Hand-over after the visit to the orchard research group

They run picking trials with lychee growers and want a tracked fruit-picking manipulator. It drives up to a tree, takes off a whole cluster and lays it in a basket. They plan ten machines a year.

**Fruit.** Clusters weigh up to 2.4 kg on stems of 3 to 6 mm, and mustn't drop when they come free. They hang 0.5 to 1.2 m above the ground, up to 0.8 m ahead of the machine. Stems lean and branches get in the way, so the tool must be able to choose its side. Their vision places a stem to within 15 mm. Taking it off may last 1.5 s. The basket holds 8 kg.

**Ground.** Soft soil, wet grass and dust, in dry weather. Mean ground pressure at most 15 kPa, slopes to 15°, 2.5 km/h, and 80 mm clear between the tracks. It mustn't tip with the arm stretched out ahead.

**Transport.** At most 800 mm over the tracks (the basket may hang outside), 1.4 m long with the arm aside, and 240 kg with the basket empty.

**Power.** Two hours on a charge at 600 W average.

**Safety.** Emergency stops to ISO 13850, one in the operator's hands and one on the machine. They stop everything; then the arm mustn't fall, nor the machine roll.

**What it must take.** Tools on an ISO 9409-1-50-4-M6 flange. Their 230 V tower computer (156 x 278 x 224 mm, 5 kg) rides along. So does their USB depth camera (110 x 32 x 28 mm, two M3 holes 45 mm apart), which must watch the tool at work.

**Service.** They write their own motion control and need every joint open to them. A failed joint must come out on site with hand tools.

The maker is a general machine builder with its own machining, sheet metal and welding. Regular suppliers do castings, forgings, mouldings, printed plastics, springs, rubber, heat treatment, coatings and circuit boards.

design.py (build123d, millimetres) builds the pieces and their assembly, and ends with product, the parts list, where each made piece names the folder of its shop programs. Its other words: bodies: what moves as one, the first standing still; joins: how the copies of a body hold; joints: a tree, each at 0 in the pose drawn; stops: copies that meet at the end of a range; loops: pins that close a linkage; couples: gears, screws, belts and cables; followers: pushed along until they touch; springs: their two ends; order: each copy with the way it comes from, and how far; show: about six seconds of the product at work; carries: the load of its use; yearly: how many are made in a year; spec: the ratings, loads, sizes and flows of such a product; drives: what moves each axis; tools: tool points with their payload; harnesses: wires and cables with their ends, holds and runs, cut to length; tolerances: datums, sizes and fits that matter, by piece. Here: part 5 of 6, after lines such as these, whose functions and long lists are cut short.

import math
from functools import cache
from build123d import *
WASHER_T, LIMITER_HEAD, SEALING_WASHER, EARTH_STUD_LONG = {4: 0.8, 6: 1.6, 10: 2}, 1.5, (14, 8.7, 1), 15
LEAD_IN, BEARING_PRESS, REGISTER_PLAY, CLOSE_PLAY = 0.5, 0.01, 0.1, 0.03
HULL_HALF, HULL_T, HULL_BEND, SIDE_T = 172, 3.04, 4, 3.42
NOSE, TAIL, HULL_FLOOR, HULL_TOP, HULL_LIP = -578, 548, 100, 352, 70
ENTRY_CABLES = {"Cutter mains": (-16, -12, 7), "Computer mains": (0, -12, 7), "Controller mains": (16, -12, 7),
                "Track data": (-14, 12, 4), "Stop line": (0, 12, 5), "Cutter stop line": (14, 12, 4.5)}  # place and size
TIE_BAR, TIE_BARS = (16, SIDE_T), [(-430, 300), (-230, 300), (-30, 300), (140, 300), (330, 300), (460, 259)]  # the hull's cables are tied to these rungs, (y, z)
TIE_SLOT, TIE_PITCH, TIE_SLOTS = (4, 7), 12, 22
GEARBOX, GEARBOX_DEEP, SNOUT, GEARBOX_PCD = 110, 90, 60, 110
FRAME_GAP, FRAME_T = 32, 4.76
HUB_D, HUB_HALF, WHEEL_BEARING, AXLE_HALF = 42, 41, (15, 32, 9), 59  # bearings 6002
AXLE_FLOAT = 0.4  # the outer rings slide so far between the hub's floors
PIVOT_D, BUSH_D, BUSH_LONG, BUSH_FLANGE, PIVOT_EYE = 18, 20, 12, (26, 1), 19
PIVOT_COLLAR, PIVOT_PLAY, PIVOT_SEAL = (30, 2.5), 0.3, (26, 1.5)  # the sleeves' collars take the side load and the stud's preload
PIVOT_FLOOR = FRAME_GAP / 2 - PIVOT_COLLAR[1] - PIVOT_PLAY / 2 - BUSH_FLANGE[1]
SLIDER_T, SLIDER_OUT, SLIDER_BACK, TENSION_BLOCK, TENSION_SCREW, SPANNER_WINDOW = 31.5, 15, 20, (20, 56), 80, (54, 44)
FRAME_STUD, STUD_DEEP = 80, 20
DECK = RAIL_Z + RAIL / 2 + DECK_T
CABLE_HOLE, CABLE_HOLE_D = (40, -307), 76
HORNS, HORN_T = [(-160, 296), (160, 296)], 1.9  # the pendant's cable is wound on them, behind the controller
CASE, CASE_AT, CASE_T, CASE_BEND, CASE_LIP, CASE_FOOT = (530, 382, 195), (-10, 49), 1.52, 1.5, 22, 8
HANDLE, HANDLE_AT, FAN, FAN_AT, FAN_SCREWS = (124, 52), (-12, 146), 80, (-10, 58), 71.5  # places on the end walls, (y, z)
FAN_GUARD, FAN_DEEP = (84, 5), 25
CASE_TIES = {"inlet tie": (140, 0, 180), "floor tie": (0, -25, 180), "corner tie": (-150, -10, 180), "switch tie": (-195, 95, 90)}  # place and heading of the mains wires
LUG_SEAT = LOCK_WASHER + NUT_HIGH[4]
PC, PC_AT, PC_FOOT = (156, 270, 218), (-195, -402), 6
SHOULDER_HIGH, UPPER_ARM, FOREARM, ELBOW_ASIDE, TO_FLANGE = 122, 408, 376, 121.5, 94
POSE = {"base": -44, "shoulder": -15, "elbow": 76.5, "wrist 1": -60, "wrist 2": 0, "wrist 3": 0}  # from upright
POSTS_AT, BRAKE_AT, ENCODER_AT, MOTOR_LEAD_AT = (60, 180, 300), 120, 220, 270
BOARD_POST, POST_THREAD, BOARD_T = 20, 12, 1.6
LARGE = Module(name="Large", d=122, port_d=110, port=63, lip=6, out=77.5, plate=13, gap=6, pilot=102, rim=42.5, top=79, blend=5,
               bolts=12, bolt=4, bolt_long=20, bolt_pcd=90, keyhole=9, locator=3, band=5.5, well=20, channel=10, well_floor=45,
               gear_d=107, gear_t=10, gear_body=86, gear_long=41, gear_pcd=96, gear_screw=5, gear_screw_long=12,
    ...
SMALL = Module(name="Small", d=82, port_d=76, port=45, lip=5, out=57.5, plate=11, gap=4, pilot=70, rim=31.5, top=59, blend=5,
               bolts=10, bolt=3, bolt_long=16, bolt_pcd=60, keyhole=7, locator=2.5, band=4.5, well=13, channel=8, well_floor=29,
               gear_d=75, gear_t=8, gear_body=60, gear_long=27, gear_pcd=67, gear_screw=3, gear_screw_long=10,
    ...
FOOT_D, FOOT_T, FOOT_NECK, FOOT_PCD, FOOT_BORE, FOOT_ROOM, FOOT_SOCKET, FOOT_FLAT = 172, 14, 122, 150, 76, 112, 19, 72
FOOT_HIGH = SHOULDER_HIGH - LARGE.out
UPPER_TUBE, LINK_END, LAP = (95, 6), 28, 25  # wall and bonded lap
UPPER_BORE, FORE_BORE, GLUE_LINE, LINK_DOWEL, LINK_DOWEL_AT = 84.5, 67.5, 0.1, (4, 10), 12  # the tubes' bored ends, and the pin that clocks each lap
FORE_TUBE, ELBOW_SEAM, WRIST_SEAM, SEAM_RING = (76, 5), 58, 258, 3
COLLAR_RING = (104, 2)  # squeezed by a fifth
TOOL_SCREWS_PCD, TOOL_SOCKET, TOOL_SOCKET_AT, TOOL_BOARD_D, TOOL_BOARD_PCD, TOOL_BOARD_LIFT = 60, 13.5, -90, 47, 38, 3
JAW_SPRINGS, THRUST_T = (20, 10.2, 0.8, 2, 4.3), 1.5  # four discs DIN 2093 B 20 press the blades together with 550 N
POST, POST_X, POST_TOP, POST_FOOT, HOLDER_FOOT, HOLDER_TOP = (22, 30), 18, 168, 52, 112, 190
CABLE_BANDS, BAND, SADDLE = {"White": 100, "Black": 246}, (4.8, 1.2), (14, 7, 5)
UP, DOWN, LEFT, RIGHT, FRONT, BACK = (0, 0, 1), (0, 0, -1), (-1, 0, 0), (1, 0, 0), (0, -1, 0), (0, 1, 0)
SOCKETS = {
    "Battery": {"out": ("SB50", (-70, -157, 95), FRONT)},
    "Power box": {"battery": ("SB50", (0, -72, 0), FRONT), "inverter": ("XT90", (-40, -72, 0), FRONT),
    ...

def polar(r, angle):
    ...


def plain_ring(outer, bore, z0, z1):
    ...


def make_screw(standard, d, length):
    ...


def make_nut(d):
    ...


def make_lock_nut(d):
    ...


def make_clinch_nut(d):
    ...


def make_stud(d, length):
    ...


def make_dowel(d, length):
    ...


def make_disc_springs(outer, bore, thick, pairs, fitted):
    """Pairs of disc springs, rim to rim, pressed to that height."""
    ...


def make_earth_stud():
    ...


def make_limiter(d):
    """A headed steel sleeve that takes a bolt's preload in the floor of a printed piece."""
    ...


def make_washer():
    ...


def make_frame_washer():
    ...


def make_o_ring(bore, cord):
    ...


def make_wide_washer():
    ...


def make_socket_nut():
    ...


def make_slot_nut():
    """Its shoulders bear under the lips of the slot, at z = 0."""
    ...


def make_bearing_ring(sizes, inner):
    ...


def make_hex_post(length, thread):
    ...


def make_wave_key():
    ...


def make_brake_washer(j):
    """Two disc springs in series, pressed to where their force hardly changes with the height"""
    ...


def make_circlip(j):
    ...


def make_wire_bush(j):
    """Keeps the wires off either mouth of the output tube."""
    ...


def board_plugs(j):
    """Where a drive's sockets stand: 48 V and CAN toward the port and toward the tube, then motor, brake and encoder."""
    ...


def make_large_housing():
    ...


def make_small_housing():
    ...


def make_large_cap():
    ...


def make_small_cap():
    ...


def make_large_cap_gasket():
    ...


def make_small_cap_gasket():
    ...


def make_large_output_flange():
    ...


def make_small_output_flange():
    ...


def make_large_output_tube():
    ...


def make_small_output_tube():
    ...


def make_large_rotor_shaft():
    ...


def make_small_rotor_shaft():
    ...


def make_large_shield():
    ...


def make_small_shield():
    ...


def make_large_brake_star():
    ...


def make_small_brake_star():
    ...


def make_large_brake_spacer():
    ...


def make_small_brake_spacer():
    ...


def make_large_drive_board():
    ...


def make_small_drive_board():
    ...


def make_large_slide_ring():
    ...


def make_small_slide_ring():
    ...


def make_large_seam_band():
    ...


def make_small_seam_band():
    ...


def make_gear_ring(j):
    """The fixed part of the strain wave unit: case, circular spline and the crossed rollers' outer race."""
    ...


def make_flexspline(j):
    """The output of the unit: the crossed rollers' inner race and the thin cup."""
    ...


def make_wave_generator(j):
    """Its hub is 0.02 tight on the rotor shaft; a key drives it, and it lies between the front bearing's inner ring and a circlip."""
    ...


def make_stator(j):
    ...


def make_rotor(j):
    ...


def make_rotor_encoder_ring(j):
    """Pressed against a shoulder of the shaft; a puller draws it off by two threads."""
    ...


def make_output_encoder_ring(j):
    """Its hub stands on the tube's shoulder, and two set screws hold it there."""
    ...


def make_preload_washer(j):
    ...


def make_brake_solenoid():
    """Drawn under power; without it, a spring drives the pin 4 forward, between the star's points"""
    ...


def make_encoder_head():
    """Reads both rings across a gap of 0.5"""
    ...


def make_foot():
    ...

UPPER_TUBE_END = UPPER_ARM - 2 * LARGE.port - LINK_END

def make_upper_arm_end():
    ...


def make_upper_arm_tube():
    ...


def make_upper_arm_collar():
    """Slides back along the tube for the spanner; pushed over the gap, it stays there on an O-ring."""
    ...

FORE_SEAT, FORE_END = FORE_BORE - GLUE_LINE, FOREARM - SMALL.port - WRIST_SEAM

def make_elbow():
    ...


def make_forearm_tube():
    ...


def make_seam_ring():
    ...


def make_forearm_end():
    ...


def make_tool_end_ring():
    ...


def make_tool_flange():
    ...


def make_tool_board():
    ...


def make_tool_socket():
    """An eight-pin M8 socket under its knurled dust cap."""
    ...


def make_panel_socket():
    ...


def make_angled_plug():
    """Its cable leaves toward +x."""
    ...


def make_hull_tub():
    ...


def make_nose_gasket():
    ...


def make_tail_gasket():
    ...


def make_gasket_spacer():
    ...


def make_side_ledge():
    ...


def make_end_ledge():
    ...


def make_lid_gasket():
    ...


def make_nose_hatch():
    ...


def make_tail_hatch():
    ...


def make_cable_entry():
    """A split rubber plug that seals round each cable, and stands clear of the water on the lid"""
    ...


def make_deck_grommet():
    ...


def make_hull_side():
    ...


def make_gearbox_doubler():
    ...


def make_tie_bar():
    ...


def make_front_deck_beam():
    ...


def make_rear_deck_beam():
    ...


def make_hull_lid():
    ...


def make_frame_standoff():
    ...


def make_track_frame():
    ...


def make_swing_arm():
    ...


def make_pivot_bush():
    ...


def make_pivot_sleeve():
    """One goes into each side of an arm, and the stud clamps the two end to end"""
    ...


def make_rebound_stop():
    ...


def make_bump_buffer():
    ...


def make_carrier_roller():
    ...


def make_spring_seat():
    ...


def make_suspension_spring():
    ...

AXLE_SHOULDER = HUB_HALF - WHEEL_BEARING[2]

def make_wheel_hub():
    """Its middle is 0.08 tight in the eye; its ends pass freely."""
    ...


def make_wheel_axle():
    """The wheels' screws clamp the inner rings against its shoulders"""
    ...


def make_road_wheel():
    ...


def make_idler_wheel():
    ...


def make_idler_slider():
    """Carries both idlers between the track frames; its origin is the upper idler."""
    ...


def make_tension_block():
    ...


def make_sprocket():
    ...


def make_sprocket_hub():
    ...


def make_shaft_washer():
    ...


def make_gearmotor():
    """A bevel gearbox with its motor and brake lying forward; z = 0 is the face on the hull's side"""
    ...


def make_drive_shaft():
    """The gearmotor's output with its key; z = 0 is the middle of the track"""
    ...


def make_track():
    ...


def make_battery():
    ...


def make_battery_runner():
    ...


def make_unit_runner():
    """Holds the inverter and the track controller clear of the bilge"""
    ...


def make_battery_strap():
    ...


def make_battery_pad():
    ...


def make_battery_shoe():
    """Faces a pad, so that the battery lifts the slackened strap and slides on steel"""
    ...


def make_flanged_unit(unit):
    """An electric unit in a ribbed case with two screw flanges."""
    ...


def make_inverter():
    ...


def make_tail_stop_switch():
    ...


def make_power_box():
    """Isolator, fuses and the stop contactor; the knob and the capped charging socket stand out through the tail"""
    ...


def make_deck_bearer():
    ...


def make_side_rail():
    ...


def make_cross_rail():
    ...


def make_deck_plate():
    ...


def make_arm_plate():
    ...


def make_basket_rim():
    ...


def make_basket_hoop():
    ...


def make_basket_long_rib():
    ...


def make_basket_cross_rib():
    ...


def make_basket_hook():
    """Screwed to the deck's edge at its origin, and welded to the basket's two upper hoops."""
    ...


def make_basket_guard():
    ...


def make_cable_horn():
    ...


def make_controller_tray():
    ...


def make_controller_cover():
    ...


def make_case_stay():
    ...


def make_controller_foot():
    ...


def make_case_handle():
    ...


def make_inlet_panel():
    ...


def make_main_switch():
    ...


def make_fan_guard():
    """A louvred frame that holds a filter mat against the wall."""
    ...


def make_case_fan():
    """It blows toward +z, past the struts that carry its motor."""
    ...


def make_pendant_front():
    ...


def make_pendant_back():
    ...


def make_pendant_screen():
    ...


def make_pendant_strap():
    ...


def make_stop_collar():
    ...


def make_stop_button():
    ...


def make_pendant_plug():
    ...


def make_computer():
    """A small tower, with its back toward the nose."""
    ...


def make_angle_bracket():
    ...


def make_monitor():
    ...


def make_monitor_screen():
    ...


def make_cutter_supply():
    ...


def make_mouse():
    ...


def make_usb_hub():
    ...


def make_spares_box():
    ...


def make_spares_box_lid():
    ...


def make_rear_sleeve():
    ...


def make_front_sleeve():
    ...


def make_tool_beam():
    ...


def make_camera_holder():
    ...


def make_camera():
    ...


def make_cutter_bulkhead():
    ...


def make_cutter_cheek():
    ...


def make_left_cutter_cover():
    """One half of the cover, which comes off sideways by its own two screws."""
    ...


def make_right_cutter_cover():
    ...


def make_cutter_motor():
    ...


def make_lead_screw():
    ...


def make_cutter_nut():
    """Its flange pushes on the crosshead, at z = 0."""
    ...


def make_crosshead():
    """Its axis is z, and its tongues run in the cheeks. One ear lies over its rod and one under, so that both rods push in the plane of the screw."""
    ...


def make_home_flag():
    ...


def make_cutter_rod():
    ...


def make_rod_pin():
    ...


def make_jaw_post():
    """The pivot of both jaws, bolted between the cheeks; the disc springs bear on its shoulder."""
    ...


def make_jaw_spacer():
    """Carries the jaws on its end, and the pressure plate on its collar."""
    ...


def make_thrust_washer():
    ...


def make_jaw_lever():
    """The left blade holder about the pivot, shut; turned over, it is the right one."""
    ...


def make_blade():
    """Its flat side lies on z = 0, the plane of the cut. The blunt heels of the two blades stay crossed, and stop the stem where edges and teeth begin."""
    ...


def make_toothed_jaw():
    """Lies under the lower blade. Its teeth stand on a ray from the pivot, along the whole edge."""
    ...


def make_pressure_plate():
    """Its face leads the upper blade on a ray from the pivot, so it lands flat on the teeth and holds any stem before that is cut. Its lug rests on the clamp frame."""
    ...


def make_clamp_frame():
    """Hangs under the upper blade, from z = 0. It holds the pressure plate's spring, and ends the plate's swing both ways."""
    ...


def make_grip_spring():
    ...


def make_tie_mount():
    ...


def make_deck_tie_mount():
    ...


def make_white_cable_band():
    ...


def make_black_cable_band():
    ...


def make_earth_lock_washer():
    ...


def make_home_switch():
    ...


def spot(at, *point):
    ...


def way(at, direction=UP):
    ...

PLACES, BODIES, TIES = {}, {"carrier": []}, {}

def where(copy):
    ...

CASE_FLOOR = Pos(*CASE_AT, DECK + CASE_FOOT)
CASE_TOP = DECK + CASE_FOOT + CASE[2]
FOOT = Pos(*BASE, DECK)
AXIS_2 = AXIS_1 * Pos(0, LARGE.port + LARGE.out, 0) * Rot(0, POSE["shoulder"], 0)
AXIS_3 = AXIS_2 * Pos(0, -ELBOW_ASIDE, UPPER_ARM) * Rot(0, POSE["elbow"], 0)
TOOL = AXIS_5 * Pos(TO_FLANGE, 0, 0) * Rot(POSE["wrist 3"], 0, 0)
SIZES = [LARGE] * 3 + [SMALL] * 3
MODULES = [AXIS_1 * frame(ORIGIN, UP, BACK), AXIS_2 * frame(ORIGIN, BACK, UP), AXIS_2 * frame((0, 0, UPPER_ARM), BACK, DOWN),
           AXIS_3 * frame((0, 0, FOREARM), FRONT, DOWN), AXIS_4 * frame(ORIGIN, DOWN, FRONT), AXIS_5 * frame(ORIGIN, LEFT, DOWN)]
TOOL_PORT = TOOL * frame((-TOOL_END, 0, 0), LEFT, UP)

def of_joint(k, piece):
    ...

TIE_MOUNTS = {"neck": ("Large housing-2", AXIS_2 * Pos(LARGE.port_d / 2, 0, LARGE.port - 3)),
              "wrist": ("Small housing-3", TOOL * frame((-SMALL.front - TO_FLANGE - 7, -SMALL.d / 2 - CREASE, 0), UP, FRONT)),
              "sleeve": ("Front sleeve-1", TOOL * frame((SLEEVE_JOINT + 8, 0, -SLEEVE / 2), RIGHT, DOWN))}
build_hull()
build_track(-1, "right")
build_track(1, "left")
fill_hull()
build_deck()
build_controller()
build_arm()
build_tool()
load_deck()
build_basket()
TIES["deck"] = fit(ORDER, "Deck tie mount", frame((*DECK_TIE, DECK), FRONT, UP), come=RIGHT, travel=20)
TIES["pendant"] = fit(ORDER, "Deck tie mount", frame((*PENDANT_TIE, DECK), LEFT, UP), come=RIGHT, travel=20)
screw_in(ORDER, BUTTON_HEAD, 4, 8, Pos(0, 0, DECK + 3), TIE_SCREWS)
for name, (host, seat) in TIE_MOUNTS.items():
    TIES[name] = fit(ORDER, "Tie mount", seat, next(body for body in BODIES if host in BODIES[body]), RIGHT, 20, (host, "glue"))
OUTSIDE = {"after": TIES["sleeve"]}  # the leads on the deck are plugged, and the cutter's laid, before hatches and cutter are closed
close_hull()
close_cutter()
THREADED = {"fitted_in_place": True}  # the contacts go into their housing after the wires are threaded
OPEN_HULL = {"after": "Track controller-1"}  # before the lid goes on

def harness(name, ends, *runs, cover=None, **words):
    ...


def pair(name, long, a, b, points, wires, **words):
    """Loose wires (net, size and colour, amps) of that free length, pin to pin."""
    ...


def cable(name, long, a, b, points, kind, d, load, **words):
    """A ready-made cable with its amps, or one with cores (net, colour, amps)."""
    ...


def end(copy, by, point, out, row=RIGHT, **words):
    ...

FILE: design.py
def plug(unit, socket, **words):
    kind, mouth, out = SOCKETS[unit][socket]
    return end(f"{unit}-1", kind, mouth, out, BACK if out[0] else RIGHT, **words)


def through(at, *points):
    return [spot(at, *p) for p in points]


def on_drive(k, ref):
    return {"board": of_joint(k, "drive board"), "ref": ref, **({"out": way(MODULES[k], RIGHT)} if ref in ("J1", "J2") else {})}


def out_by_port(k, power):
    """From drive k over the board's edge, past the motor and out through the side port."""
    j, y = SIZES[k], -1.2 if power else 2.4
    edge, (x0, y0) = j.board_d / 2 - 2.5, board_plugs(j)["J3"]
    start = [(edge - 3, y, j.board_at + 3)] if power else [(x0 + 2, y0 - 3, j.board_at + 15), (edge, y, j.board_at + 8)]
    return on_drive(k, "J1" if power else "J3"), through(MODULES[k], *start, (edge, y, j.board_at - 5), (edge, y, j.step), (edge + 2, y, 6), (j.port - 2, y, 0))


def out_by_tube(k, power):
    """From drive k down the hollow shaft and out through the output flange."""
    j, y = SIZES[k], -1.2 if power else 2.2
    start = [(-5, y, j.board_at + 5)] if power else [(-1.5, board_plugs(j)["J4"][1] / 2 + 1, j.board_at + 15), (0, y, j.board_at + 7)]
    lead = on_drive(k, "J2") if power else on_drive(k, "J4") | (THREADED if j is SMALL else {})
    return lead, through(MODULES[k], *start, (0, y, j.board_at - 4), (0, y, 0), (0, y, 4 - j.out))


def wire_arm():
    stages = ["base joint", "shoulder joint", "elbow joint", "wrist joint 1", "wrist joint 2", "wrist joint 3", "tool end"]
    for power in (True, False):
        y = -2.5 if power else 3.5
        foot = (end("Panel socket-3", "solder", (0, y, -9), DOWN, pitch=4 if power else 2.5), through(FOOT, (y, -30, FOOT_SOCKET), (0, -4, FOOT_HIGH - 10)))
        tool = ({"board": "Tool board-1", **({"ref": "J1", "out": way(TOOL_PORT, (*polar(1, -72), 0))} if power else {"ref": "J2"})}, [])
        legs = [(foot, [], out_by_tube(0, power)), (out_by_port(0, power), [], out_by_tube(1, power)),
                (out_by_port(1, power), through(AXIS_2, (4 * y, 0, UPPER_ARM / 2)), out_by_port(2, power)),
                (out_by_tube(2, power), through(AXIS_3, (y, 18, 8), (y, 0, ELBOW_SEAM), (3 * y, 0, FOREARM / 2)), out_by_port(3, power)),
                (out_by_tube(3, power), [], out_by_port(4, power)), (out_by_tube(4, power), [], out_by_port(5, power)), (out_by_tube(5, power), [], tool)]
        lengths = (235, 235, 445, 580, 175, 170, 125) if power else (236, 250, 475, 605, 200, 200, 140)
        laid_after = ["Panel socket-3", *["@" + stage for stage in stages[1:6]], "Tool board-1"]
        legs[0][2][0]["after"], legs[6][0][0]["after"] = "@base joint", "@tool end"  # foot and tool end come with their leads
        for stage, ((a, first), middle, (b, last)), long, after, size, amps in zip(stages, legs, lengths, laid_after, (16, 16, 16, 16, 20, 20, 20), (12, 12, 12, 8, 5, 3.4, 0.4)):
            wires = ([("FUSED>+48V" if size == 20 else "+48V", f"AWG{size} red silicone", amps), ("GND", f"AWG{size} black silicone", amps)] if power else
                     [("CANH", "AWG26 white silicone", 0.05), ("CANL", "AWG26 blue silicone", 0.05)])
            pair(f"{'Power' if power else 'CAN'} to {stage}", long, a, b, first + middle + last[::-1], wires, after=after, **({} if power else {"cover": "twisted"}))
    for k, (j, at, name) in enumerate(zip(SIZES, MODULES, POSE)):
        r, plugs, after = j.board_d / 2, board_plugs(j), of_joint(k, "drive board")

        def over_edge(angle, ref, high):
            return through(at * Rot(0, 0, angle), (0.9 * r, 0, j.board_at - 1), (0.9 * r, 0, j.board_at + high - 5), ((0.9 * r + math.hypot(*plugs[ref])) / 2, 0, j.board_at + high))

        size, lengths = (16, (60, 37, 40)) if j is LARGE else (22, (40, 34, 36))
        pair(f"Motor of {name}", lengths[0], end(of_joint(k, "stator"), "lead", (*polar(j.lead_r + 1, MOTOR_LEAD_AT), j.stack_at + j.stack + j.winding), UP, pitch=j.channel / 4),
             on_drive(k, "J5") | THREADED, through(at * Rot(0, 0, MOTOR_LEAD_AT), (r - 3, 0, j.board_at - 6), (r + 1, 0, j.board_at - 1)),
             [(f"PHASE_{phase}", f"AWG{size} {colour} silicone", j.amps) for phase, colour in zip("UVW", ("orange", "white", "blue"))], after=after)
        pair(f"Brake of {name}", lengths[1], end(f"Brake solenoid-{k + 1}", "lead", (15, 0, 10), UP, BACK, pitch=1.25), on_drive(k, "J6"), over_edge(BRAKE_AT, "J6", 14),
             [("+48V", "AWG28 red PTFE", 0.05), ("BRAKE", "AWG28 black PTFE", 0.05)], after=after)
        signals = zip("+3V3 GND ENC_CLK ENC_DATA ENC_A ENC_B".split(), "red black orange violet white blue".split())
        pair(f"Encoder of {name}", lengths[2], end(f"Encoder head-{k + 1}", "lead", (15, 0, 8), UP, BACK, pitch=1), on_drive(k, "J7"), over_edge(ENCODER_AT, "J7", 14),
             [(net, f"AWG30 {colour} PTFE", 0.05) for net, colour in signals], after=after)
    signals = zip("GND +24V OUT1 OUT2 IN1 IN2 IN3 IN4".split(), "white brown violet orange grey pink blue red".split())
    pair("Tool socket", 28, end("Tool socket-1", "lead", (0, 0, -7), DOWN, BACK, pitch=0.75), {"board": "Tool board-1", "ref": "J3"} | THREADED,
         through(TOOL_PORT * Rot(0, 0, TOOL_SOCKET_AT), (20, 0, -11), (13, 0, -6)), [(net, f"AWG30 {colour} PTFE", 0.3) for net, colour in signals], after="Tool socket-1")


def battery_pair(size, amps):
    return [("BAT+", f"AWG{size} red silicone", amps), ("BAT-", f"AWG{size} black silicone", amps)]


def on_rungs(d, over, *lanes, first=0):
    """Ties for a bundle of that size over (1) or under (-1) the hull's rungs, from the first one aft; lanes: its bridge on each, counted from the middle."""
    return {f"rung {k + 1}": {"tie": f"Tie bar-{k + 1}", "at": [lane * TIE_PITCH, TIE_BARS[k][0], TIE_BARS[k][1] + over * ((TIE_BAR[1] + d) / 2 + 0.2)], "along": list(BACK)}
            for k, lane in enumerate(lanes, first)}


def by_way_of(holds, lengths):
    """Holds in turn, each with the free length that follows it."""
    return [word for words in zip(holds, lengths, strict=True) for word in words]


def on_mount(name, d=9):
    at = where(TIES[name])
    return {"tie": TIES[name], "at": spot(at, SADDLE[2] + d / 2, 0, 0), "along": way(at)}


def into_hull(name, lengths, a, b, above, over, lanes, below, kind, load):
    """A cable from the deck through its hole in the lid's entry, and aft along the rungs. Nothing ties it to the deck, which parts from the hull at its plug."""
    x, y, d = ENTRY_CABLES[name]
    at = Pos(*CABLE_HOLE) * Pos(x, y)
    holds = {"entry": {"by": "Cable entry-1", "at": spot(at, 0, 0, HULL_TOP + 3.5), "along": list(DOWN), "after": "Cable entry-1"}} | on_rungs(d, over, *lanes, first=1)
    cable(name, lengths[0], a | OUTSIDE, b, [*above, spot(at, 0, 0, DECK - 10), *by_way_of(holds, lengths[1:]), *below], kind, d, load, holds=holds, **OPEN_HULL)


def wire_hull():
    ties = on_rungs(15, 1, -8, -8, -6, -2, 0)
    pair("Battery", 170, plug("Battery", "out"), plug("Power box", "battery"), [(-85, -478, 262), *by_way_of(ties, (205, 210, 185, 200, 115))], battery_pair(6, 44), holds=ties, cover="braid", **OPEN_HULL)
    pair("Hull earth", 100, end("Inverter-1", "screw", (-70, -70, 40), FRONT), end("Earth stud-1", "ring M4", (0, 0, HULL_T + LUG_SEAT), BACK, UP),
         [(105, 235, 135)], [("PE", "2.5 mm2 green-yellow")], **OPEN_HULL)
    ties = on_rungs(13, 1, -3, first=4)
    pair("Inverter feed", 170, plug("Inverter", "in"), plug("Power box", "inverter"), by_way_of(ties, (130,)), battery_pair(8, 14), holds=ties, cover="braid", **OPEN_HULL)
    ties = on_rungs(13, 1, 2, 3, first=3)
    pair("Track feed", 190, plug("Track controller", "in"), plug("Power box", "tracks"), by_way_of(ties, (200, 130)), battery_pair(8, 30), holds=ties, cover="braid", **OPEN_HULL)
    cores = [(phase, f"{colour} 2.5 mm2", 14) for phase, colour in zip("UVW", ("black", "brown", "grey"))]
    cores += [(net, colour, 0.3) for net, colour in zip("BRAKE+ BRAKE- +5V 0V HALL_A HALL_B HALL_C".split(), "white violet red blue yellow green orange".split())]
    for k, (side, hand) in enumerate(((-1, "right"), (1, "left")), 1):
        ties = on_rungs(10, -1, side * 6, side * 10, first=3)
        cable(f"Motor of {hand} track", 100, plug("Track controller", hand, keyed="by its insert"), end(f"Gearmotor-{k}", "lead", (-100, side * 43, -GEARBOX_DEEP / 2), (0, side, 0)),
              by_way_of(ties, (205, 90)), "10x0.25 hybrid motor cable", 10, cores, holds=ties, **OPEN_HULL)
    stop_cores = lambda prefix: [(f"{prefix}{k}", colour, 0.2) for k, colour in enumerate(("brown", "white", "blue", "black"), 1)]
    cable("Tail stop", 175, end("Tail stop switch-1", "lead", (0, 0, -28), DOWN), plug("Power box", "button", keyed="by its insert"),
          [(-140, 440, 300), (-112, 418, 300)], "4x0.34 cable", 5, stop_cores("TAIL_STOP"), **OPEN_HULL)
    lie = DECK + 5
    round_case = lambda n: [(325 + 9 * n, 105 + 16 * n, 480), (288, 0, lie + 9 * n), (280, -150 - 6 * n, lie + 8 * n), (180, -200 - 12 * n, lie), (95, -250 - 12 * n, DECK + 25)]
    turn_in, cord, aft = lambda x: [(x, 505, 214)], "mains cord with locking plugs", (210, 180, 200, 145, 130)
    into_hull("Controller mains", (700, 125, *aft), plug("Inlet panel", "mains"), plug("Inverter", "controller"), round_case(0), -1, (5, 4, 4, 4, 4), turn_in(44), "3x1 " + cord,
              [("L", "brown", 3), ("N", "blue", 3), ("PE", "green-yellow", 0)])
    into_hull("Stop line", (775, 100, *aft[:3], 120), plug("Inlet panel", "stop"), plug("Power box", "stop", keyed="by its insert"), round_case(2), 1, (4, 5, 5, 6), [], "4x0.34 cable", stop_cores("STOP"))
    into_hull("Cutter stop line", (275, 100, *aft[:3], 120), plug("Stepper driver", "stop"), plug("Power box", "cutter stop"), [(32, -225, 520), (50, -282, 490)], 1, (6, 7, 7, 7), [], "3x0.34 cable",
              [(f"CUTTER_STOP{k}", colour, 0.02) for k, colour in enumerate(("brown", "blue", "black"), 1)])
    into_hull("Computer mains", (500, 125, *aft), plug("Computer", "mains"), plug("Inverter", "computer"),
              [(-150, -615, 455), (-100, -595, 440), (-45, -470, lie + 10), (-10, -380, lie + 6), (26, -338, DECK + 20)], -1, (3, 1, 1, 1, 0), turn_in(0), cord, 1.2)
    into_hull("Cutter mains", (460, 125, *aft), plug("Cutter supply", "mains"), plug("Inverter", "cutter"),
              [(-262, -232, 465), (-170, -228, 448), (-90, -285, 445), (-16, -314, DECK + 28)], -1, (2, -1, -1, -2, -4), turn_in(-44), cord, 0.5)
    into_hull("Track data", (355, 100, 215, 155), plug("Computer", "tracks"), plug("Track controller", "data"), [(-120, -210, 555), (-40, -250, 505), (18, -292, 450)], 1, (1, -2), [], "USB cable", 0.1)
    cable("Network", 1500, plug("Computer", "network"), plug("Inlet panel", "network"),
          [(-235, -600, 470), (-190, -605, 350), (-150, -600, 290), (-80, -597, 295), (-50, -595, 370), (-50, -565, 440), (-15, -450, lie + 6), (10, -375, lie),
           (75, -355, lie), *round_case(1)[-2::-1]], "Cat6", 5.5, 0)


def wire_controller():
    inside, case = {"after": "@controller"}, lambda *points: through(CASE_FLOOR, *points)
    live = [("L", "1 mm2 brown", 3), ("N", "1 mm2 blue", 3)]
    harness("Mains in the controller",
            {"inlet": end("Inlet panel-1", "spade 4.8", (-22, 0, -6), DOWN, pitch=9), "switch": end("Main switch-1", "ferrule", (0, 0, -22), DOWN, pitch=4),
             "supply": plug("Arm supply", "mains"), "earth": end("Earth stud-2", "ring M4", (0, 0, CASE_T + LUG_SEAT), LEFT, UP)},
            ["inlet", 185, *case((205, 70, 72), (185, 22, 35)), "inlet tie", 150, "floor tie", 160, "corner tie", 130, "switch tie", 180, *case((-195, 150, 70)), "switch"],
            ["inlet tie", 280, *case((90, -12, 50), (105, -50, 135), (125, -90, 150)), "supply"], ["earth", 67, "inlet tie"],
            holds={name: on_mount(name) for name in CASE_TIES},
            wires=[*[[net, f"inlet.{k}", f"switch.{k}", *rest] for k, (net, *rest) in enumerate(live, 1)],
                   *[[net + "1", f"switch.{k + 2}", f"supply.{k}", *rest] for k, (net, *rest) in enumerate(live, 1)],
                   ["PE", "inlet.3", "earth.1", "1 mm2 green-yellow"], ["PE", "supply.3", "earth.1", "1 mm2 green-yellow"]], cover="sleeve", **inside)
    lug = lambda k, **words: end(f"Earth stud-{k}", "ring M4", (0, 0, CASE_T + LUG_SEAT), LEFT, UP, **words)
    pair("Cover earth", 420, lug(3), lug(4, after="@controller cover"), case((-225, -120, 30), (-190, -155, 70), (-140, -130, 100), (-180, -75, 130), (-225, -90, 165)),
         [("PE", "1.5 mm2 green-yellow flex")], **inside)  # long enough to stand the cover beside the tray
    bus = lambda size, amps, can=26: [("+48V", f"AWG{size} red", amps), ("GND", f"AWG{size} black", amps), ("CANH", f"AWG{can} white", 0.05), ("CANL", f"AWG{can} blue", 0.05)]
    lines = lambda prefix: [(f"{prefix}{k}", f"AWG26 {colour}", 0.1) for k, colour in enumerate(("brown", "white", "blue", "black"), 1)]
    pair("Arm supply", 220, plug("Arm supply", "out"), plug("Safety module", "in"), case((-72, -60, 120), (-78, 35, 115)), bus(14, 13.5)[:2], **inside)
    pair("Control bus", 150, plug("Safety module", "bus"), plug("Control computer", "bus"), case((-30, 105, 110)), bus(20, 1) + lines("SCREEN"), cover="braid", **inside)
    pair("Arm socket", 160, plug("Safety module", "arm"), end("Panel socket-1", "solder", (0, 0, -9), DOWN, pitch=3.2), case((-150, 60, 98)), bus(16, 12, 16), **inside)
    pair("Pendant socket", 155, plug("Safety module", "pendant"), end("Panel socket-2", "solder", (0, 0, -9), DOWN, pitch=1.5), case((-155, 102, 92)),
         bus(26, 0.4)[:2] + lines("BUTTON") + lines("SCREEN"), cover="braid", **inside)
    pair("Stop socket", 375, plug("Safety module", "stop"), end("Inlet panel-1", "solder", (32, 0, -6), DOWN, pitch=2), case((-45, 160, 95), (150, 168, 85)), lines("STOP"), cover="sleeve", **inside)
    cable("Network socket", 150, plug("Control computer", "network"), end("Inlet panel-1", "RJ45", (10, 0, -6), DOWN), case((150, 133, 112), (195, 131, 85)), "Cat6", 4, 0, **inside)
    for k, (long, *way_there) in enumerate(([190, (-225, -62, 30), (-150, -15, 28)], [370, (225, -62, 30), (170, -35, 28), (0, 0, 25)]), 1):
        pair(f"Fan {k}", long, end(f"Case fan-{k}", "lead", (-FAN / 2, -25, -FAN_DEEP / 2), LEFT, BACK, pitch=1.5), plug("Safety module", f"fan {k}"), case(*way_there), bus(26, 0.05)[:2], **inside)


def wire_deck():
    lie = DECK + 6
    angled = lambda k, copy, pins=4: end(f"Panel socket-{k}", f"M17 {pins}", (24, 0, 32), RIGHT, BACK, drawn=copy)
    cable("Arm cable", 945, angled(1, "Controller plug-1"), angled(3, "Foot plug-1"),
          [(-304, 45, 438), (-290, -40, lie), (-282, -125, lie), (-215, -180, lie), (-120, -215, lie), (-82, -300, lie), (-72, -440, lie), (-20, -545, lie)],
          "4x1.5 screened cable", 10, [("+48V", "red", 12), ("GND", "black", 12), ("CANH", "white 0.34 mm2", 0.05), ("CANL", "blue 0.34 mm2", 0.05)])
    # The pendant's 4 m reach well beyond the blades; what isn't needed lies wound on the horns.
    hank = [(x, HORNS[0][1] + y, lie + 10 * turn) for turn in (3, 2, 1, 0) for x, y in ((-160, 38), (160, 38), (200, 0), (160, -38), (-160, -38), (-200, 0))]
    cable("Pendant cable", 4275, end("Pendant plug-1", "mould", (0, 0, 54), UP), angled(2, "Controller plug-2", 10),
          [(-420, 28, 645), (-455, 75, 580), (-425, 150, 500), (-330, 290, 470), (-250, 330, 455), *hank[:-1], "tie", 155, (-305, 235, 445)], "pendant cable", 9, 0.4,
          holds={"tie": on_mount("pendant")})
    flank = PC_AT[0] - PC[0] / 2 - 2.7  # the monitor cable's spare length hangs here in a coil
    cable("Monitor", 190, plug("Computer", "screen"), plug("Monitor", "in"),
          [(-250, -600, 550), (-282, -585, 535), "coil 1", 270, (flank, -467, 487), (flank, -510, 444), (flank, -556, 490), "coil 2", 185, (-290, -470, 570), (-322, -450, 620)],
          "USB cable", 5, 1.5, holds={f"coil {k}": {"by": "tape", "on": "Computer-1", "at": [flank, -510, 523 + 7 * k], "along": list(BACK)} for k in (1, 2)})
    cable("Hub", 530, plug("Computer", "hub"), plug("USB hub", "in"), [(-100, -200, 590), (40, -175, 560), (120, -155, 610), (132, -90, CASE_TOP + 6)], "white USB cable", 4, 0.5)
    cable("Cutter data", 230, plug("Computer", "cutter"), plug("Stepper driver", "data"), [(-150, -195, 525), (-50, -195, 520)], "USB cable", 4, 0.1)
    cable("Cutter power", 350, plug("Cutter supply", "out"), plug("Stepper driver", "in"), [(-260, -215, 530), (-150, -175, 505), (-70, -195, 510)], "DC cord", 4, 3)
    signals = [(net, f"AWG26 {colour}", 0.02) for net, colour in (("+24V", "brown"), ("0V", "blue"), ("HOME", "black"))]
    pair("Home switch", 110, end("Home switch-1", "lead", (-5, 4, 4), BACK, UP, pitch=1.5), plug("Cutter motor", "switch"),
         through(TOOL, (272, -31, -22), (255, -32, -16), (215, -32, 0), (202, -28, 7)), signals, after="Cutter cheek-2")
    holds = {f"tie {k}": {"tie": band, "at": spot(where(band), FORE_TUBE[0] / 2 + SADDLE[2] + 4.5, 0, 0), "along": way(AXIS_3, along)}
             for k, band, along in ((1, "White cable band-1", (0, 1, 0.1)), (2, "Black cable band-1", UP))}
    holds |= {name: on_mount(name) for name in ("deck", *TIE_MOUNTS)}
    holds["post"] = {"tie": "Rear sleeve-1", "at": spot(TOOL, POST_X - POST[0] / 2 - 2.5, 0, 75), "along": way(TOOL)}
    cores = [(net, colour, 2.8) for net, colour in zip("A+ A- B+ B-".split(), "red green yellow white".split())] + [(net, wire[6:], amps) for net, wire, amps in signals]
    # Both leads run as one bundle, with a loop for each joint's whole range
    harness("Tool leads", {"computer": plug("Computer", "camera"), "driver": plug("Stepper driver", "motor", **THREADED), "camera": plug("Camera", "usb"),
                           "cutter": plug("Cutter motor", "leads")},
            ["computer", 860, (-262, -605, 455), (-270, -625, 360), (-200, -630, 270), (-100, -615, 265), (-35, -605, 340), (-30, -580, 440), (-25, -500, 450), (0, -440, 440), "deck"],
            ["driver", 220, (0, -330, 445), (20, -420, lie + 4), "deck"],
            ["deck", 780, (15, -580, 425), (30, -640, 370), (100, -665, 340), (160, -630, 390), (175, -560, 440), (215, -465, 480), (255, -420, 550), "neck"],
            ["neck", 525, *through(AXIS_2, (68, -8, 140), (80, -90, 205), (95, -190, 262), (88, -215, 325), (78, -175, 372)), "tie 1"],
            ["tie 1", 195, spot(AXIS_3, 50, 35, 140), "tie 2"],
            ["tie 2", 565, *through(TOOL, (-145, -105, -205), (-95, -125, -235), (-60, -190, -215), (-40, -245, -160), (-40, -210, -105), (-45, -120, -105), (-52, -60, -60)), "wrist"],
            ["wrist", 345, *through(TOOL, (-46, -55, 35), (-20, -62, 55), (4, -66, 25), (2, -56, -40), (25, -25, -75), (65, -2, -48)), "sleeve"],
            ["sleeve", 280, *through(TOOL, (132, 18, -42), (125, 42, -10), (85, 38, 18), (20, 34, 32), (-4, 12, 45)), "post"],
            ["post", 165, *through(TOOL, (-16, 10, 140), (-14, 28, 190)), "camera"],
            ["sleeve", 155, *through(TOOL, (140, 0, -46), (175, 0, -62), (197, 0, -50)), "cutter"],
            holds=holds, cables=[{"kind": "white USB flex robot cable", "d": 4, "from": "computer", "to": "camera", "amps": 0.7},
                                 {"kind": "7x0.25 grey robot cable", "d": 5, "from": "driver", "to": "cutter",
                                  "cores": [[net, str(k), str(k), *rest] for k, (net, *rest) in enumerate(cores, 1)]}], **OUTSIDE)


wire_arm()
wire_hull()
wire_controller()
wire_deck()


def copies(name, piece):
    return [at * piece for at in PLACES[name]]


if __name__ == "__main__":
    assembly = Compound(children=[
        *copies("Hull tub", make_hull_tub()),  # Hull tub
        *copies("Clinch nut M5", make_clinch_nut(5)),  # Clinch nut M5
        *copies("Clinch nut M4", make_clinch_nut(4)),  # Clinch nut M4
        *copies("Hull side", make_hull_side()),  # Hull side
        *copies("Frame standoff", make_frame_standoff()),  # Frame standoff
        *copies("Side ledge", make_side_ledge()),  # Side ledge
        *copies("End ledge", make_end_ledge()),  # End ledge
        *copies("Front deck beam", make_front_deck_beam()),  # Front deck beam
        *copies("Rear deck beam", make_rear_deck_beam()),  # Rear deck beam
        *copies("Tie bar", make_tie_bar()),  # Tie bar
        *copies("Gearbox doubler", make_gearbox_doubler()),  # Gearbox doubler
        *copies("Earth stud", make_earth_stud()),  # Earth stud
        *copies("Earth lock washer", make_earth_lock_washer()),  # Earth lock washer
        *copies("Gearmotor", make_gearmotor()),  # Gearmotor
        *copies("Drive shaft", make_drive_shaft()),  # Drive shaft
        *copies("Frame stud", make_stud(10, FRAME_STUD)),  # Frame stud
        *copies("Track frame", make_track_frame()),  # Track frame
        *copies("Rebound stop", make_rebound_stop()),  # Rebound stop
        *copies("Buffer pin", make_rebound_stop()),  # Buffer pin
        *copies("Carrier pin", make_rebound_stop()),  # Carrier pin
        *copies("Bump buffer", make_bump_buffer()),  # Bump buffer
        *copies("Carrier roller", make_carrier_roller()),  # Carrier roller
        *copies("Frame washer", make_frame_washer()),  # Frame washer
        *copies("Sprocket hub", make_sprocket_hub()),  # Sprocket hub
        *copies("Sprocket", make_sprocket()),  # Sprocket
        *copies("Shaft washer", make_shaft_washer()),  # Shaft washer
        *copies("Swing arm", make_swing_arm()),  # Swing arm
        *copies("Pivot bush", make_pivot_bush()),  # Pivot bush
        *copies("Pivot O-ring", make_o_ring(*PIVOT_SEAL)),  # Pivot O-ring
        *copies("Pivot sleeve", make_pivot_sleeve()),  # Pivot sleeve
        *copies("Wheel hub", make_wheel_hub()),  # Wheel hub
        *copies("Wheel bearing inner", make_bearing_ring(WHEEL_BEARING, True)),  # Wheel bearing inner
        *copies("Wheel bearing outer", make_bearing_ring(WHEEL_BEARING, False)),  # Wheel bearing outer
        *copies("Wheel axle", make_wheel_axle()),  # Wheel axle
        *copies("Suspension spring", make_suspension_spring()),  # Suspension spring
        *copies("Spring seat", make_spring_seat()),  # Spring seat
        *copies("Idler slider", make_idler_slider()),  # Idler slider
        *copies("Idler wheel", make_idler_wheel()),  # Idler wheel
        *copies("Tension block", make_tension_block()),  # Tension block
        *copies("Track", make_track()),  # Track
        *copies("Road wheel", make_road_wheel()),  # Road wheel
        *copies("Power box", make_power_box()),  # Power box
        *copies("Tail stop switch", make_tail_stop_switch()),  # Tail stop switch
        *copies("Tail stop button", make_stop_button()),  # Tail stop button
        *copies("Socket nut", make_socket_nut()),  # Socket nut
        *copies("Battery runner", make_battery_runner()),  # Battery runner
        *copies("Unit runner", make_unit_runner()),  # Unit runner
        *copies("Battery strap", make_battery_strap()),  # Battery strap
        *copies("Battery pad", make_battery_pad()),  # Battery pad
        *copies("Battery shoe", make_battery_shoe()),  # Battery shoe
        *copies("Angle bracket", make_angle_bracket()),  # Angle bracket
        *copies("Battery", make_battery()),  # Battery
        *copies("Inverter", make_inverter()),  # Inverter
        *copies("Track controller", make_flanged_unit("Track controller")),  # Track controller
        *copies("Lid gasket", make_lid_gasket()),  # Lid gasket
        *copies("Hull lid", make_hull_lid()),  # Hull lid
        *copies("Deck bearer", make_deck_bearer()),  # Deck bearer
        *copies("Sealing washer", plain_ring(*SEALING_WASHER[:2], 0, SEALING_WASHER[2])),  # Sealing washer
        *copies("Cross rail", make_cross_rail()),  # Cross rail
        *copies("Deck plate", make_deck_plate()),  # Deck plate
        *copies("Deck grommet", make_deck_grommet()),  # Deck grommet
        *copies("Arm plate", make_arm_plate()),  # Arm plate
        *copies("Side rail", make_side_rail()),  # Side rail
        *copies("Slot nut", make_slot_nut()),  # Slot nut
        *copies("Controller foot", make_controller_foot()),  # Controller foot
        *copies("Controller tray", make_controller_tray()),  # Controller tray
        *copies("Clinch nut M3", make_clinch_nut(3)),  # Clinch nut M3
        *copies("Case handle", make_case_handle()),  # Case handle
        *copies("Case fan", make_case_fan()),  # Case fan
        *copies("Fan guard", make_fan_guard()),  # Fan guard
        *copies("Inlet panel", make_inlet_panel()),  # Inlet panel
        *copies("Panel socket", make_panel_socket()),  # Panel socket
        *copies("Main switch", make_main_switch()),  # Main switch
        *copies("Arm supply", make_flanged_unit("Arm supply")),  # Arm supply
        *copies("Control computer", make_flanged_unit("Control computer")),  # Control computer
        *copies("Safety module", make_flanged_unit("Safety module")),  # Safety module
        *copies("Controller cover", make_controller_cover()),  # Controller cover
        *copies("Case stay", make_case_stay()),  # Case stay
        *copies("Controller plug", make_angled_plug()),  # Controller plug
        *copies("Cable horn", make_cable_horn()),  # Cable horn
        *copies("Foot", make_foot()),  # Foot
        *copies("Large housing", make_large_housing()),  # Large housing
        *copies("Large bearing inner", make_bearing_ring(LARGE.bearing, True)),  # Large bearing inner
        *copies("Large bearing outer", make_bearing_ring(LARGE.bearing, False)),  # Large bearing outer
        *copies("Large stator", make_stator(LARGE)),  # Large stator
        *copies("Large rotor shaft", make_large_rotor_shaft()),  # Large rotor shaft
        *copies("Large rotor", make_rotor(LARGE)),  # Large rotor
        *copies("Large wave generator", make_wave_generator(LARGE)),  # Large wave generator
        *copies("Wave generator key", make_wave_key()),  # Wave generator key
        *copies("Large shield", make_large_shield()),  # Large shield
        *copies("Large preload washer", make_preload_washer(LARGE)),  # Large preload washer

        *copies("Board post", make_hex_post(BOARD_POST, POST_THREAD)),  # Board post
        *copies("Large gear ring", make_gear_ring(LARGE)),  # Large gear ring
        *copies("Large flexspline", make_flexspline(LARGE)),  # Large flexspline
        *copies("Large output flange", make_large_output_flange()),  # Large output flange
        *copies("Large output tube", make_large_output_tube()),  # Large output tube
        *copies("Large wire bush", make_wire_bush(LARGE)),  # Large wire bush
        *copies("Large slide ring", make_large_slide_ring()),  # Large slide ring
        *copies("Large brake spacer", make_large_brake_spacer()),  # Large brake spacer
        *copies("Large brake star", make_large_brake_star()),  # Large brake star
        *copies("Large brake washer", make_brake_washer(LARGE)),  # Large brake washer
        *copies("Large circlip", make_circlip(LARGE)),  # Large circlip
        *copies("Large rotor encoder ring", make_rotor_encoder_ring(LARGE)),  # Large rotor encoder ring
        *copies("Large output encoder ring", make_output_encoder_ring(LARGE)),  # Large output encoder ring
        *copies("Brake solenoid", make_brake_solenoid()),  # Brake solenoid
        *copies("Encoder head", make_encoder_head()),  # Encoder head
        *copies("Large drive board", make_large_drive_board()),  # Large drive board
        *copies("Large cap post", make_hex_post(LARGE.cap_post, 6)),  # Large cap post
        *copies("Large seam band", make_large_seam_band()),  # Large seam band
        *copies("Upper arm tube", make_upper_arm_tube()),  # Upper arm tube
        *copies("Upper arm collar", make_upper_arm_collar()),  # Upper arm collar
        *copies("Upper arm end", make_upper_arm_end()),  # Upper arm end
        *copies("Collar O-ring", make_o_ring(*COLLAR_RING)),  # Collar O-ring
        *copies("Elbow", make_elbow()),  # Elbow
        *copies("Seam ring", make_seam_ring()),  # Seam ring
        *copies("Forearm tube", make_forearm_tube()),  # Forearm tube
        *copies("Forearm end", make_forearm_end()),  # Forearm end
        *copies("White cable band", make_white_cable_band()),  # White cable band
        *copies("Black cable band", make_black_cable_band()),  # Black cable band
        *copies("Forearm slide ring", make_small_slide_ring()),  # Forearm slide ring
        *copies("Small housing", make_small_housing()),  # Small housing
        *copies("Small bearing inner", make_bearing_ring(SMALL.bearing, True)),  # Small bearing inner
        *copies("Small bearing outer", make_bearing_ring(SMALL.bearing, False)),  # Small bearing outer
        *copies("Small stator", make_stator(SMALL)),  # Small stator
        *copies("Small rotor shaft", make_small_rotor_shaft()),  # Small rotor shaft
        *copies("Small rotor", make_rotor(SMALL)),  # Small rotor
        *copies("Small wave generator", make_wave_generator(SMALL)),  # Small wave generator
        *copies("Small shield", make_small_shield()),  # Small shield
        *copies("Small preload washer", make_preload_washer(SMALL)),  # Small preload washer
        *copies("Small gear ring", make_gear_ring(SMALL)),  # Small gear ring
        *copies("Small flexspline", make_flexspline(SMALL)),  # Small flexspline
        *copies("Small output flange", make_small_output_flange()),  # Small output flange
        *copies("Small output tube", make_small_output_tube()),  # Small output tube
        *copies("Small wire bush", make_wire_bush(SMALL)),  # Small wire bush
        *copies("Small slide ring", make_small_slide_ring()),  # Small slide ring
        *copies("Small brake spacer", make_small_brake_spacer()),  # Small brake spacer
        *copies("Small brake star", make_small_brake_star()),  # Small brake star
        *copies("Small brake washer", make_brake_washer(SMALL)),  # Small brake washer
        *copies("Small circlip", make_circlip(SMALL)),  # Small circlip
        *copies("Small rotor encoder ring", make_rotor_encoder_ring(SMALL)),  # Small rotor encoder ring
        *copies("Small output encoder ring", make_output_encoder_ring(SMALL)),  # Small output encoder ring
        *copies("Small drive board", make_small_drive_board()),  # Small drive board
        *copies("Small cap post", make_hex_post(SMALL.cap_post, 6)),  # Small cap post
        *copies("Small seam band", make_small_seam_band()),  # Small seam band
        *copies("Tool flange", make_tool_flange()),  # Tool flange
        *copies("Tool board spacer", plain_ring(5, 2.7, 0, TOOL_BOARD_LIFT)),  # Tool board spacer
        *copies("Tool board", make_tool_board()),  # Tool board
        *copies("Tool socket", make_tool_socket()),  # Tool socket
        *copies("Tool end ring", make_tool_end_ring()),  # Tool end ring
        *copies("Large cap gasket", make_large_cap_gasket()),  # Large cap gasket
        *copies("Large cap", make_large_cap()),  # Large cap
        *copies("Small cap gasket", make_small_cap_gasket()),  # Small cap gasket
        *copies("Small cap", make_small_cap()),  # Small cap
        *copies("Foot plug", make_angled_plug()),  # Foot plug
        *copies("Rear sleeve", make_rear_sleeve()),  # Rear sleeve
        *copies("Limiter M6", make_limiter(6)),  # Limiter M6
        *copies("Tool beam", make_tool_beam()),  # Tool beam
        *copies("Cutter bulkhead", make_cutter_bulkhead()),  # Cutter bulkhead
        *copies("Cutter motor", make_cutter_motor()),  # Cutter motor
        *copies("Lead screw", make_lead_screw()),  # Lead screw
        *copies("Jaw post", make_jaw_post()),  # Jaw post
        *copies("Jaw spring washers", make_disc_springs(*JAW_SPRINGS)),  # Jaw spring washers
        *copies("Thrust washer", make_thrust_washer()),  # Thrust washer
        *copies("Blade", make_blade()),  # Blade
        *copies("Jaw lever", make_jaw_lever()),  # Jaw lever
        *copies("Clamp frame", make_clamp_frame()),  # Clamp frame
        *copies("Grip spring", make_grip_spring()),  # Grip spring
        *copies("Toothed jaw", make_toothed_jaw()),  # Toothed jaw
        *copies("Pressure plate", make_pressure_plate()),  # Pressure plate
        *copies("Jaw spacer", make_jaw_spacer()),  # Jaw spacer
        *copies("Crosshead", make_crosshead()),  # Crosshead
        *copies("Home flag", make_home_flag()),  # Home flag
        *copies("Cutter rod", make_cutter_rod()),  # Cutter rod
        *copies("Rod pin", make_rod_pin()),  # Rod pin
        *copies("Cutter nut", make_cutter_nut()),  # Cutter nut
        *copies("Cutter cheek", make_cutter_cheek()),  # Cutter cheek
        *copies("Home switch", make_home_switch()),  # Home switch
        *copies("Front sleeve", make_front_sleeve()),  # Front sleeve
        *copies("Limiter M4", make_limiter(4)),  # Limiter M4
        *copies("Wide washer", make_wide_washer()),  # Wide washer
        *copies("Camera holder", make_camera_holder()),  # Camera holder
        *copies("Camera", make_camera()),  # Camera
        *copies("Stepper driver", make_flanged_unit("Stepper driver")),  # Stepper driver
        *copies("Computer", make_computer()),  # Computer
        *copies("Cutter supply", make_cutter_supply()),  # Cutter supply
        *copies("Monitor", make_monitor()),  # Monitor
        *copies("Monitor screen", make_monitor_screen()),  # Monitor screen
        *copies("Pendant back", make_pendant_back()),  # Pendant back
        *copies("Pendant front", make_pendant_front()),  # Pendant front
        *copies("Pendant screen", make_pendant_screen()),  # Pendant screen
        *copies("Pendant strap", make_pendant_strap()),  # Pendant strap
        *copies("Pendant plug", make_pendant_plug()),  # Pendant plug
        *copies("Stop collar", make_stop_collar()),  # Stop collar
        *copies("Emergency stop button", make_stop_button()),  # Emergency stop button
        *copies("Mouse", make_mouse()),  # Mouse
        *copies("USB hub", make_usb_hub()),  # USB hub
        *copies("Spares box", make_spares_box()),  # Spares box
        *copies("Spares box lid", make_spares_box_lid()),  # Spares box lid
        *copies("Basket rim", make_basket_rim()),  # Basket rim
        *copies("Basket long rib", make_basket_long_rib()),  # Basket long rib
        *copies("Basket cross rib", make_basket_cross_rib()),  # Basket cross rib
        *copies("Basket hoop", make_basket_hoop()),  # Basket hoop
        *copies("Basket guard", make_basket_guard()),  # Basket guard
        *copies("Basket hook", make_basket_hook()),  # Basket hook
        *copies("Deck tie mount", make_deck_tie_mount()),  # Deck tie mount
        *copies("Tie mount", make_tie_mount()),  # Tie mount
        *copies("Cable entry", make_cable_entry()),  # Cable entry
        *copies("Nose gasket", make_nose_gasket()),  # Nose gasket
        *copies("Gasket spacer", make_gasket_spacer()),  # Gasket spacer
        *copies("Nose hatch", make_nose_hatch()),  # Nose hatch
        *copies("Tail gasket", make_tail_gasket()),  # Tail gasket
        *copies("Tail hatch", make_tail_hatch()),  # Tail hatch
        *copies("Left cutter cover", make_left_cutter_cover()),  # Left cutter cover
        *copies("Right cutter cover", make_right_cutter_cover()),  # Right cutter cover
        *copies("Nut M4", make_nut(4)),  # Nut M4
        *copies("Button screw M6x20, thread lock", make_screw("ISO7380", 6, 20)),  # Button screw M6x20, thread lock
        *copies("Hexagon screw M10x25, thread lock", make_screw("ISO4017", 10, 25)),  # Hexagon screw M10x25, thread lock
        *copies("Button screw M8x20, thread lock", make_screw("ISO7380", 8, 20)),  # Button screw M8x20, thread lock
        *copies("Lock nut M10", make_lock_nut(10)),  # Lock nut M10
        *copies("Hexagon screw M10x80", make_screw("ISO4017", 10, 80)),  # Hexagon screw M10x80
        *copies("Nut M10", make_nut(10)),  # Nut M10
        *copies("Socket screw M8x55", make_screw("ISO4762", 8, 55)),  # Socket screw M8x55
        *copies("Lock nut M8", make_lock_nut(8)),  # Lock nut M8
        *copies("Button screw M5x10, nylon patch", make_screw("ISO7380", 5, 10)),  # Button screw M5x10, nylon patch
        *copies("Countersunk screw M5x20, nylon patch", make_screw("ISO10642", 5, 20)),  # Countersunk screw M5x20, nylon patch
        *copies("Button screw M4x8, nylon patch", make_screw("ISO7380", 4, 8)),  # Button screw M4x8, nylon patch
        *copies("Button screw M5x12, nylon patch", make_screw("ISO7380", 5, 12)),  # Button screw M5x12, nylon patch
        *copies("Button screw M6x18, thread lock", make_screw("ISO7380", 6, 18)),  # Button screw M6x18, thread lock
        *copies("Button screw M6x14, thread lock", make_screw("ISO7380", 6, 14)),  # Button screw M6x14, thread lock
        *copies("Button screw M6x50", make_screw("ISO7380", 6, 50)),  # Button screw M6x50
        *copies("Button screw M4x20, nylon patch", make_screw("ISO7380", 4, 20)),  # Button screw M4x20, nylon patch
        *copies("Button screw M3x6, nylon patch", make_screw("ISO7380", 3, 6)),  # Button screw M3x6, nylon patch
        *copies("Button screw M5x16, nylon patch", make_screw("ISO7380", 5, 16)),  # Button screw M5x16, nylon patch
        *copies("Hexagon screw M4x20, nylon patch", make_screw("ISO4017", 4, 20)),  # Hexagon screw M4x20, nylon patch
        *copies("Socket screw M8x35, thread lock", make_screw("ISO4762", 8, 35)),  # Socket screw M8x35, thread lock
        *copies("Socket screw M5x12, nylon patch", make_screw("ISO4762", 5, 12)),  # Socket screw M5x12, nylon patch
        *copies("Socket screw M6x16, thread lock", make_screw("ISO4762", 6, 16)),  # Socket screw M6x16, thread lock
        *copies("Socket screw M2x5, nylon patch", make_screw("ISO4762", 2, 5)),  # Socket screw M2x5, nylon patch
        *copies("Socket screw M3x6, nylon patch", make_screw("ISO4762", 3, 6)),  # Socket screw M3x6, nylon patch
        *copies("Dowel 4x10", make_dowel(4, 10)),  # Dowel 4x10
        *copies("Socket screw M3x10, nylon patch", make_screw("ISO4762", 3, 10)),  # Socket screw M3x10, nylon patch
        *copies("Socket screw M4x12, nylon patch", make_screw("ISO4762", 4, 12)),  # Socket screw M4x12, nylon patch
        *copies("Hexagon screw M3x16, nylon patch", make_screw("ISO4017", 3, 16)),  # Hexagon screw M3x16, nylon patch
        *copies("Socket screw M2.5x6, nylon patch", make_screw("ISO4762", 2.5, 6)),  # Socket screw M2.5x6, nylon patch
        *copies("Socket screw M2.5x8, nylon patch", make_screw("ISO4762", 2.5, 8)),  # Socket screw M2.5x8, nylon patch
        *copies("Countersunk screw M3x12, nylon patch", make_screw("ISO10642", 3, 12)),  # Countersunk screw M3x12, nylon patch
        *copies("Dowel 6x14", make_dowel(6, 14)),  # Dowel 6x14
        *copies("Socket screw M6x18, thread lock", make_screw("ISO4762", 6, 18)),  # Socket screw M6x18, thread lock
        *copies("Socket screw M5x75", make_screw("ISO4762", 5, 75)),  # Socket screw M5x75
        *copies("Lock nut M5", make_lock_nut(5)),  # Lock nut M5
        *copies("Button screw M3x8, nylon patch", make_screw("ISO7380", 3, 8)),  # Button screw M3x8, nylon patch
        *copies("Socket screw M4x20, nylon patch", make_screw("ISO4762", 4, 20)),  # Socket screw M4x20, nylon patch
        *copies("Dowel 6x50", make_dowel(6, 50)),  # Dowel 6x50
        *copies("Washer", make_washer()),  # Washer
        *copies("Socket screw M4x50", make_screw("ISO4762", 4, 50)),  # Socket screw M4x50
        *copies("Button screw M8x16, thread lock", make_screw("ISO7380", 8, 16)),  # Button screw M8x16, thread lock
        *copies("Set screw M2x3, nylon patch", make_screw("ISO4026", 2, 3)),  # Set screw M2x3, nylon patch
        *copies("Countersunk screw M2x6, nylon patch", make_screw("ISO10642", 2, 6)),  # Countersunk screw M2x6, nylon patch
        *copies("Socket screw M8x45, thread lock", make_screw("ISO4762", 8, 45)),  # Socket screw M8x45, thread lock
        *copies("Hexagon screw M8x35, thread lock", make_screw("ISO4017", 8, 35)),  # Hexagon screw M8x35, thread lock
        *copies("Hexagon screw M8x25, thread lock", make_screw("ISO4017", 8, 25)),  # Hexagon screw M8x25, thread lock
        *copies("Lock nut M4", make_lock_nut(4)),  # Lock nut M4
    ])


def arm_to(*angles):
    return dict(zip(POSE, angles))


def held_to(*features, datums=()):
    """Each feature is a point on a face, with the size class of a round one (and its position) or the plus or minus of a plane one."""
    entries = [{"at": list(at), **dict(zip(("size", "position") if isinstance(band[0], str) else ("place",), band))} for at, *band in features]
    return {"general": "ISO 2768-mK", "features": entries, **({"datums": [list(p) for p in datums]} if datums else {})}


def across(point, half, *features):
    """Two faces, that far to either side of z = 0, lie within 0.05 of their distance."""
    return held_to(((*point, half), 0.05), *features, datums=[(*point, -half)])


def spigot_of(j):
    return ((REGISTER_PLAY - j.pilot) / 2, 0, 2), "h8"


# The registers of the flanges and the laps of the links
TOLERANCES = {"Foot": held_to(((-LARGE.pilot / 2, 0, FOOT_HIGH + 2), "H8")), "Elbow": held_to(((-LARGE.pilot / 2, 0, 2), "H8")),
              "Tool end ring": held_to(((-SMALL.pilot / 2, 0, 2), "H8")),
              "Upper arm end": held_to(spigot_of(LARGE), ((0, (UPPER_BORE - GLUE_LINE) / 2, LINK_END + 5), "h8")),
              "Forearm end": held_to(spigot_of(SMALL), ((0, FORE_SEAT / 2, FORE_END + 5), "h8")),
              "Upper arm tube": held_to(*[((0, UPPER_BORE / 2, z), "H8") for z in (LINK_END + 5, UPPER_TUBE_END - 5)]),
              "Forearm tube": held_to(*[((FORE_BORE / 2, 0, z), "H8") for z in (ELBOW_SEAM + 10, WRIST_SEAM - 10)])}
# What sets the gap between the track frames, the arms' side play and the axles' float
HUB_FLOOR, COLLAR_FACE = AXLE_SHOULDER - AXLE_FLOAT / 2, FRAME_GAP / 2 - PIVOT_COLLAR[1]
TOLERANCES |= {
    **dict.fromkeys(("Rebound stop", "Buffer pin", "Carrier pin", "Tension block"), across((6, 0), FRAME_GAP / 2)),
    "Spring seat": held_to(((FRAME_GAP / 2, 10, 0), 0.05), datums=[(-FRAME_GAP / 2, 10, 0)]),
    "Idler slider": across((HUB_D / 2 + 3, 0), SLIDER_T / 2),
    "Swing arm": across((BUSH_D / 2 + 2, 0), PIVOT_FLOOR, ((0, BUSH_D / 2, 0), "H7")),
    "Pivot sleeve": held_to(((0, PIVOT_D / 2 + 2, COLLAR_FACE), 0.03), ((0, PIVOT_D / 2, FRAME_GAP / 2), 0.03), datums=[(0, PIVOT_D / 2 - 2, 0)]),
    "Wheel hub": across((0, 14), HUB_FLOOR, *[((0, WHEEL_BEARING[1] / 2, s * (AXLE_SHOULDER + 4)), "H7") for s in (-1, 1)]),
    "Wheel axle": across((0, 8.5), AXLE_SHOULDER, *[((0, (WHEEL_BEARING[0] + BEARING_PRESS) / 2, s * (AXLE_SHOULDER + 4)), "js6") for s in (-1, 1)])}
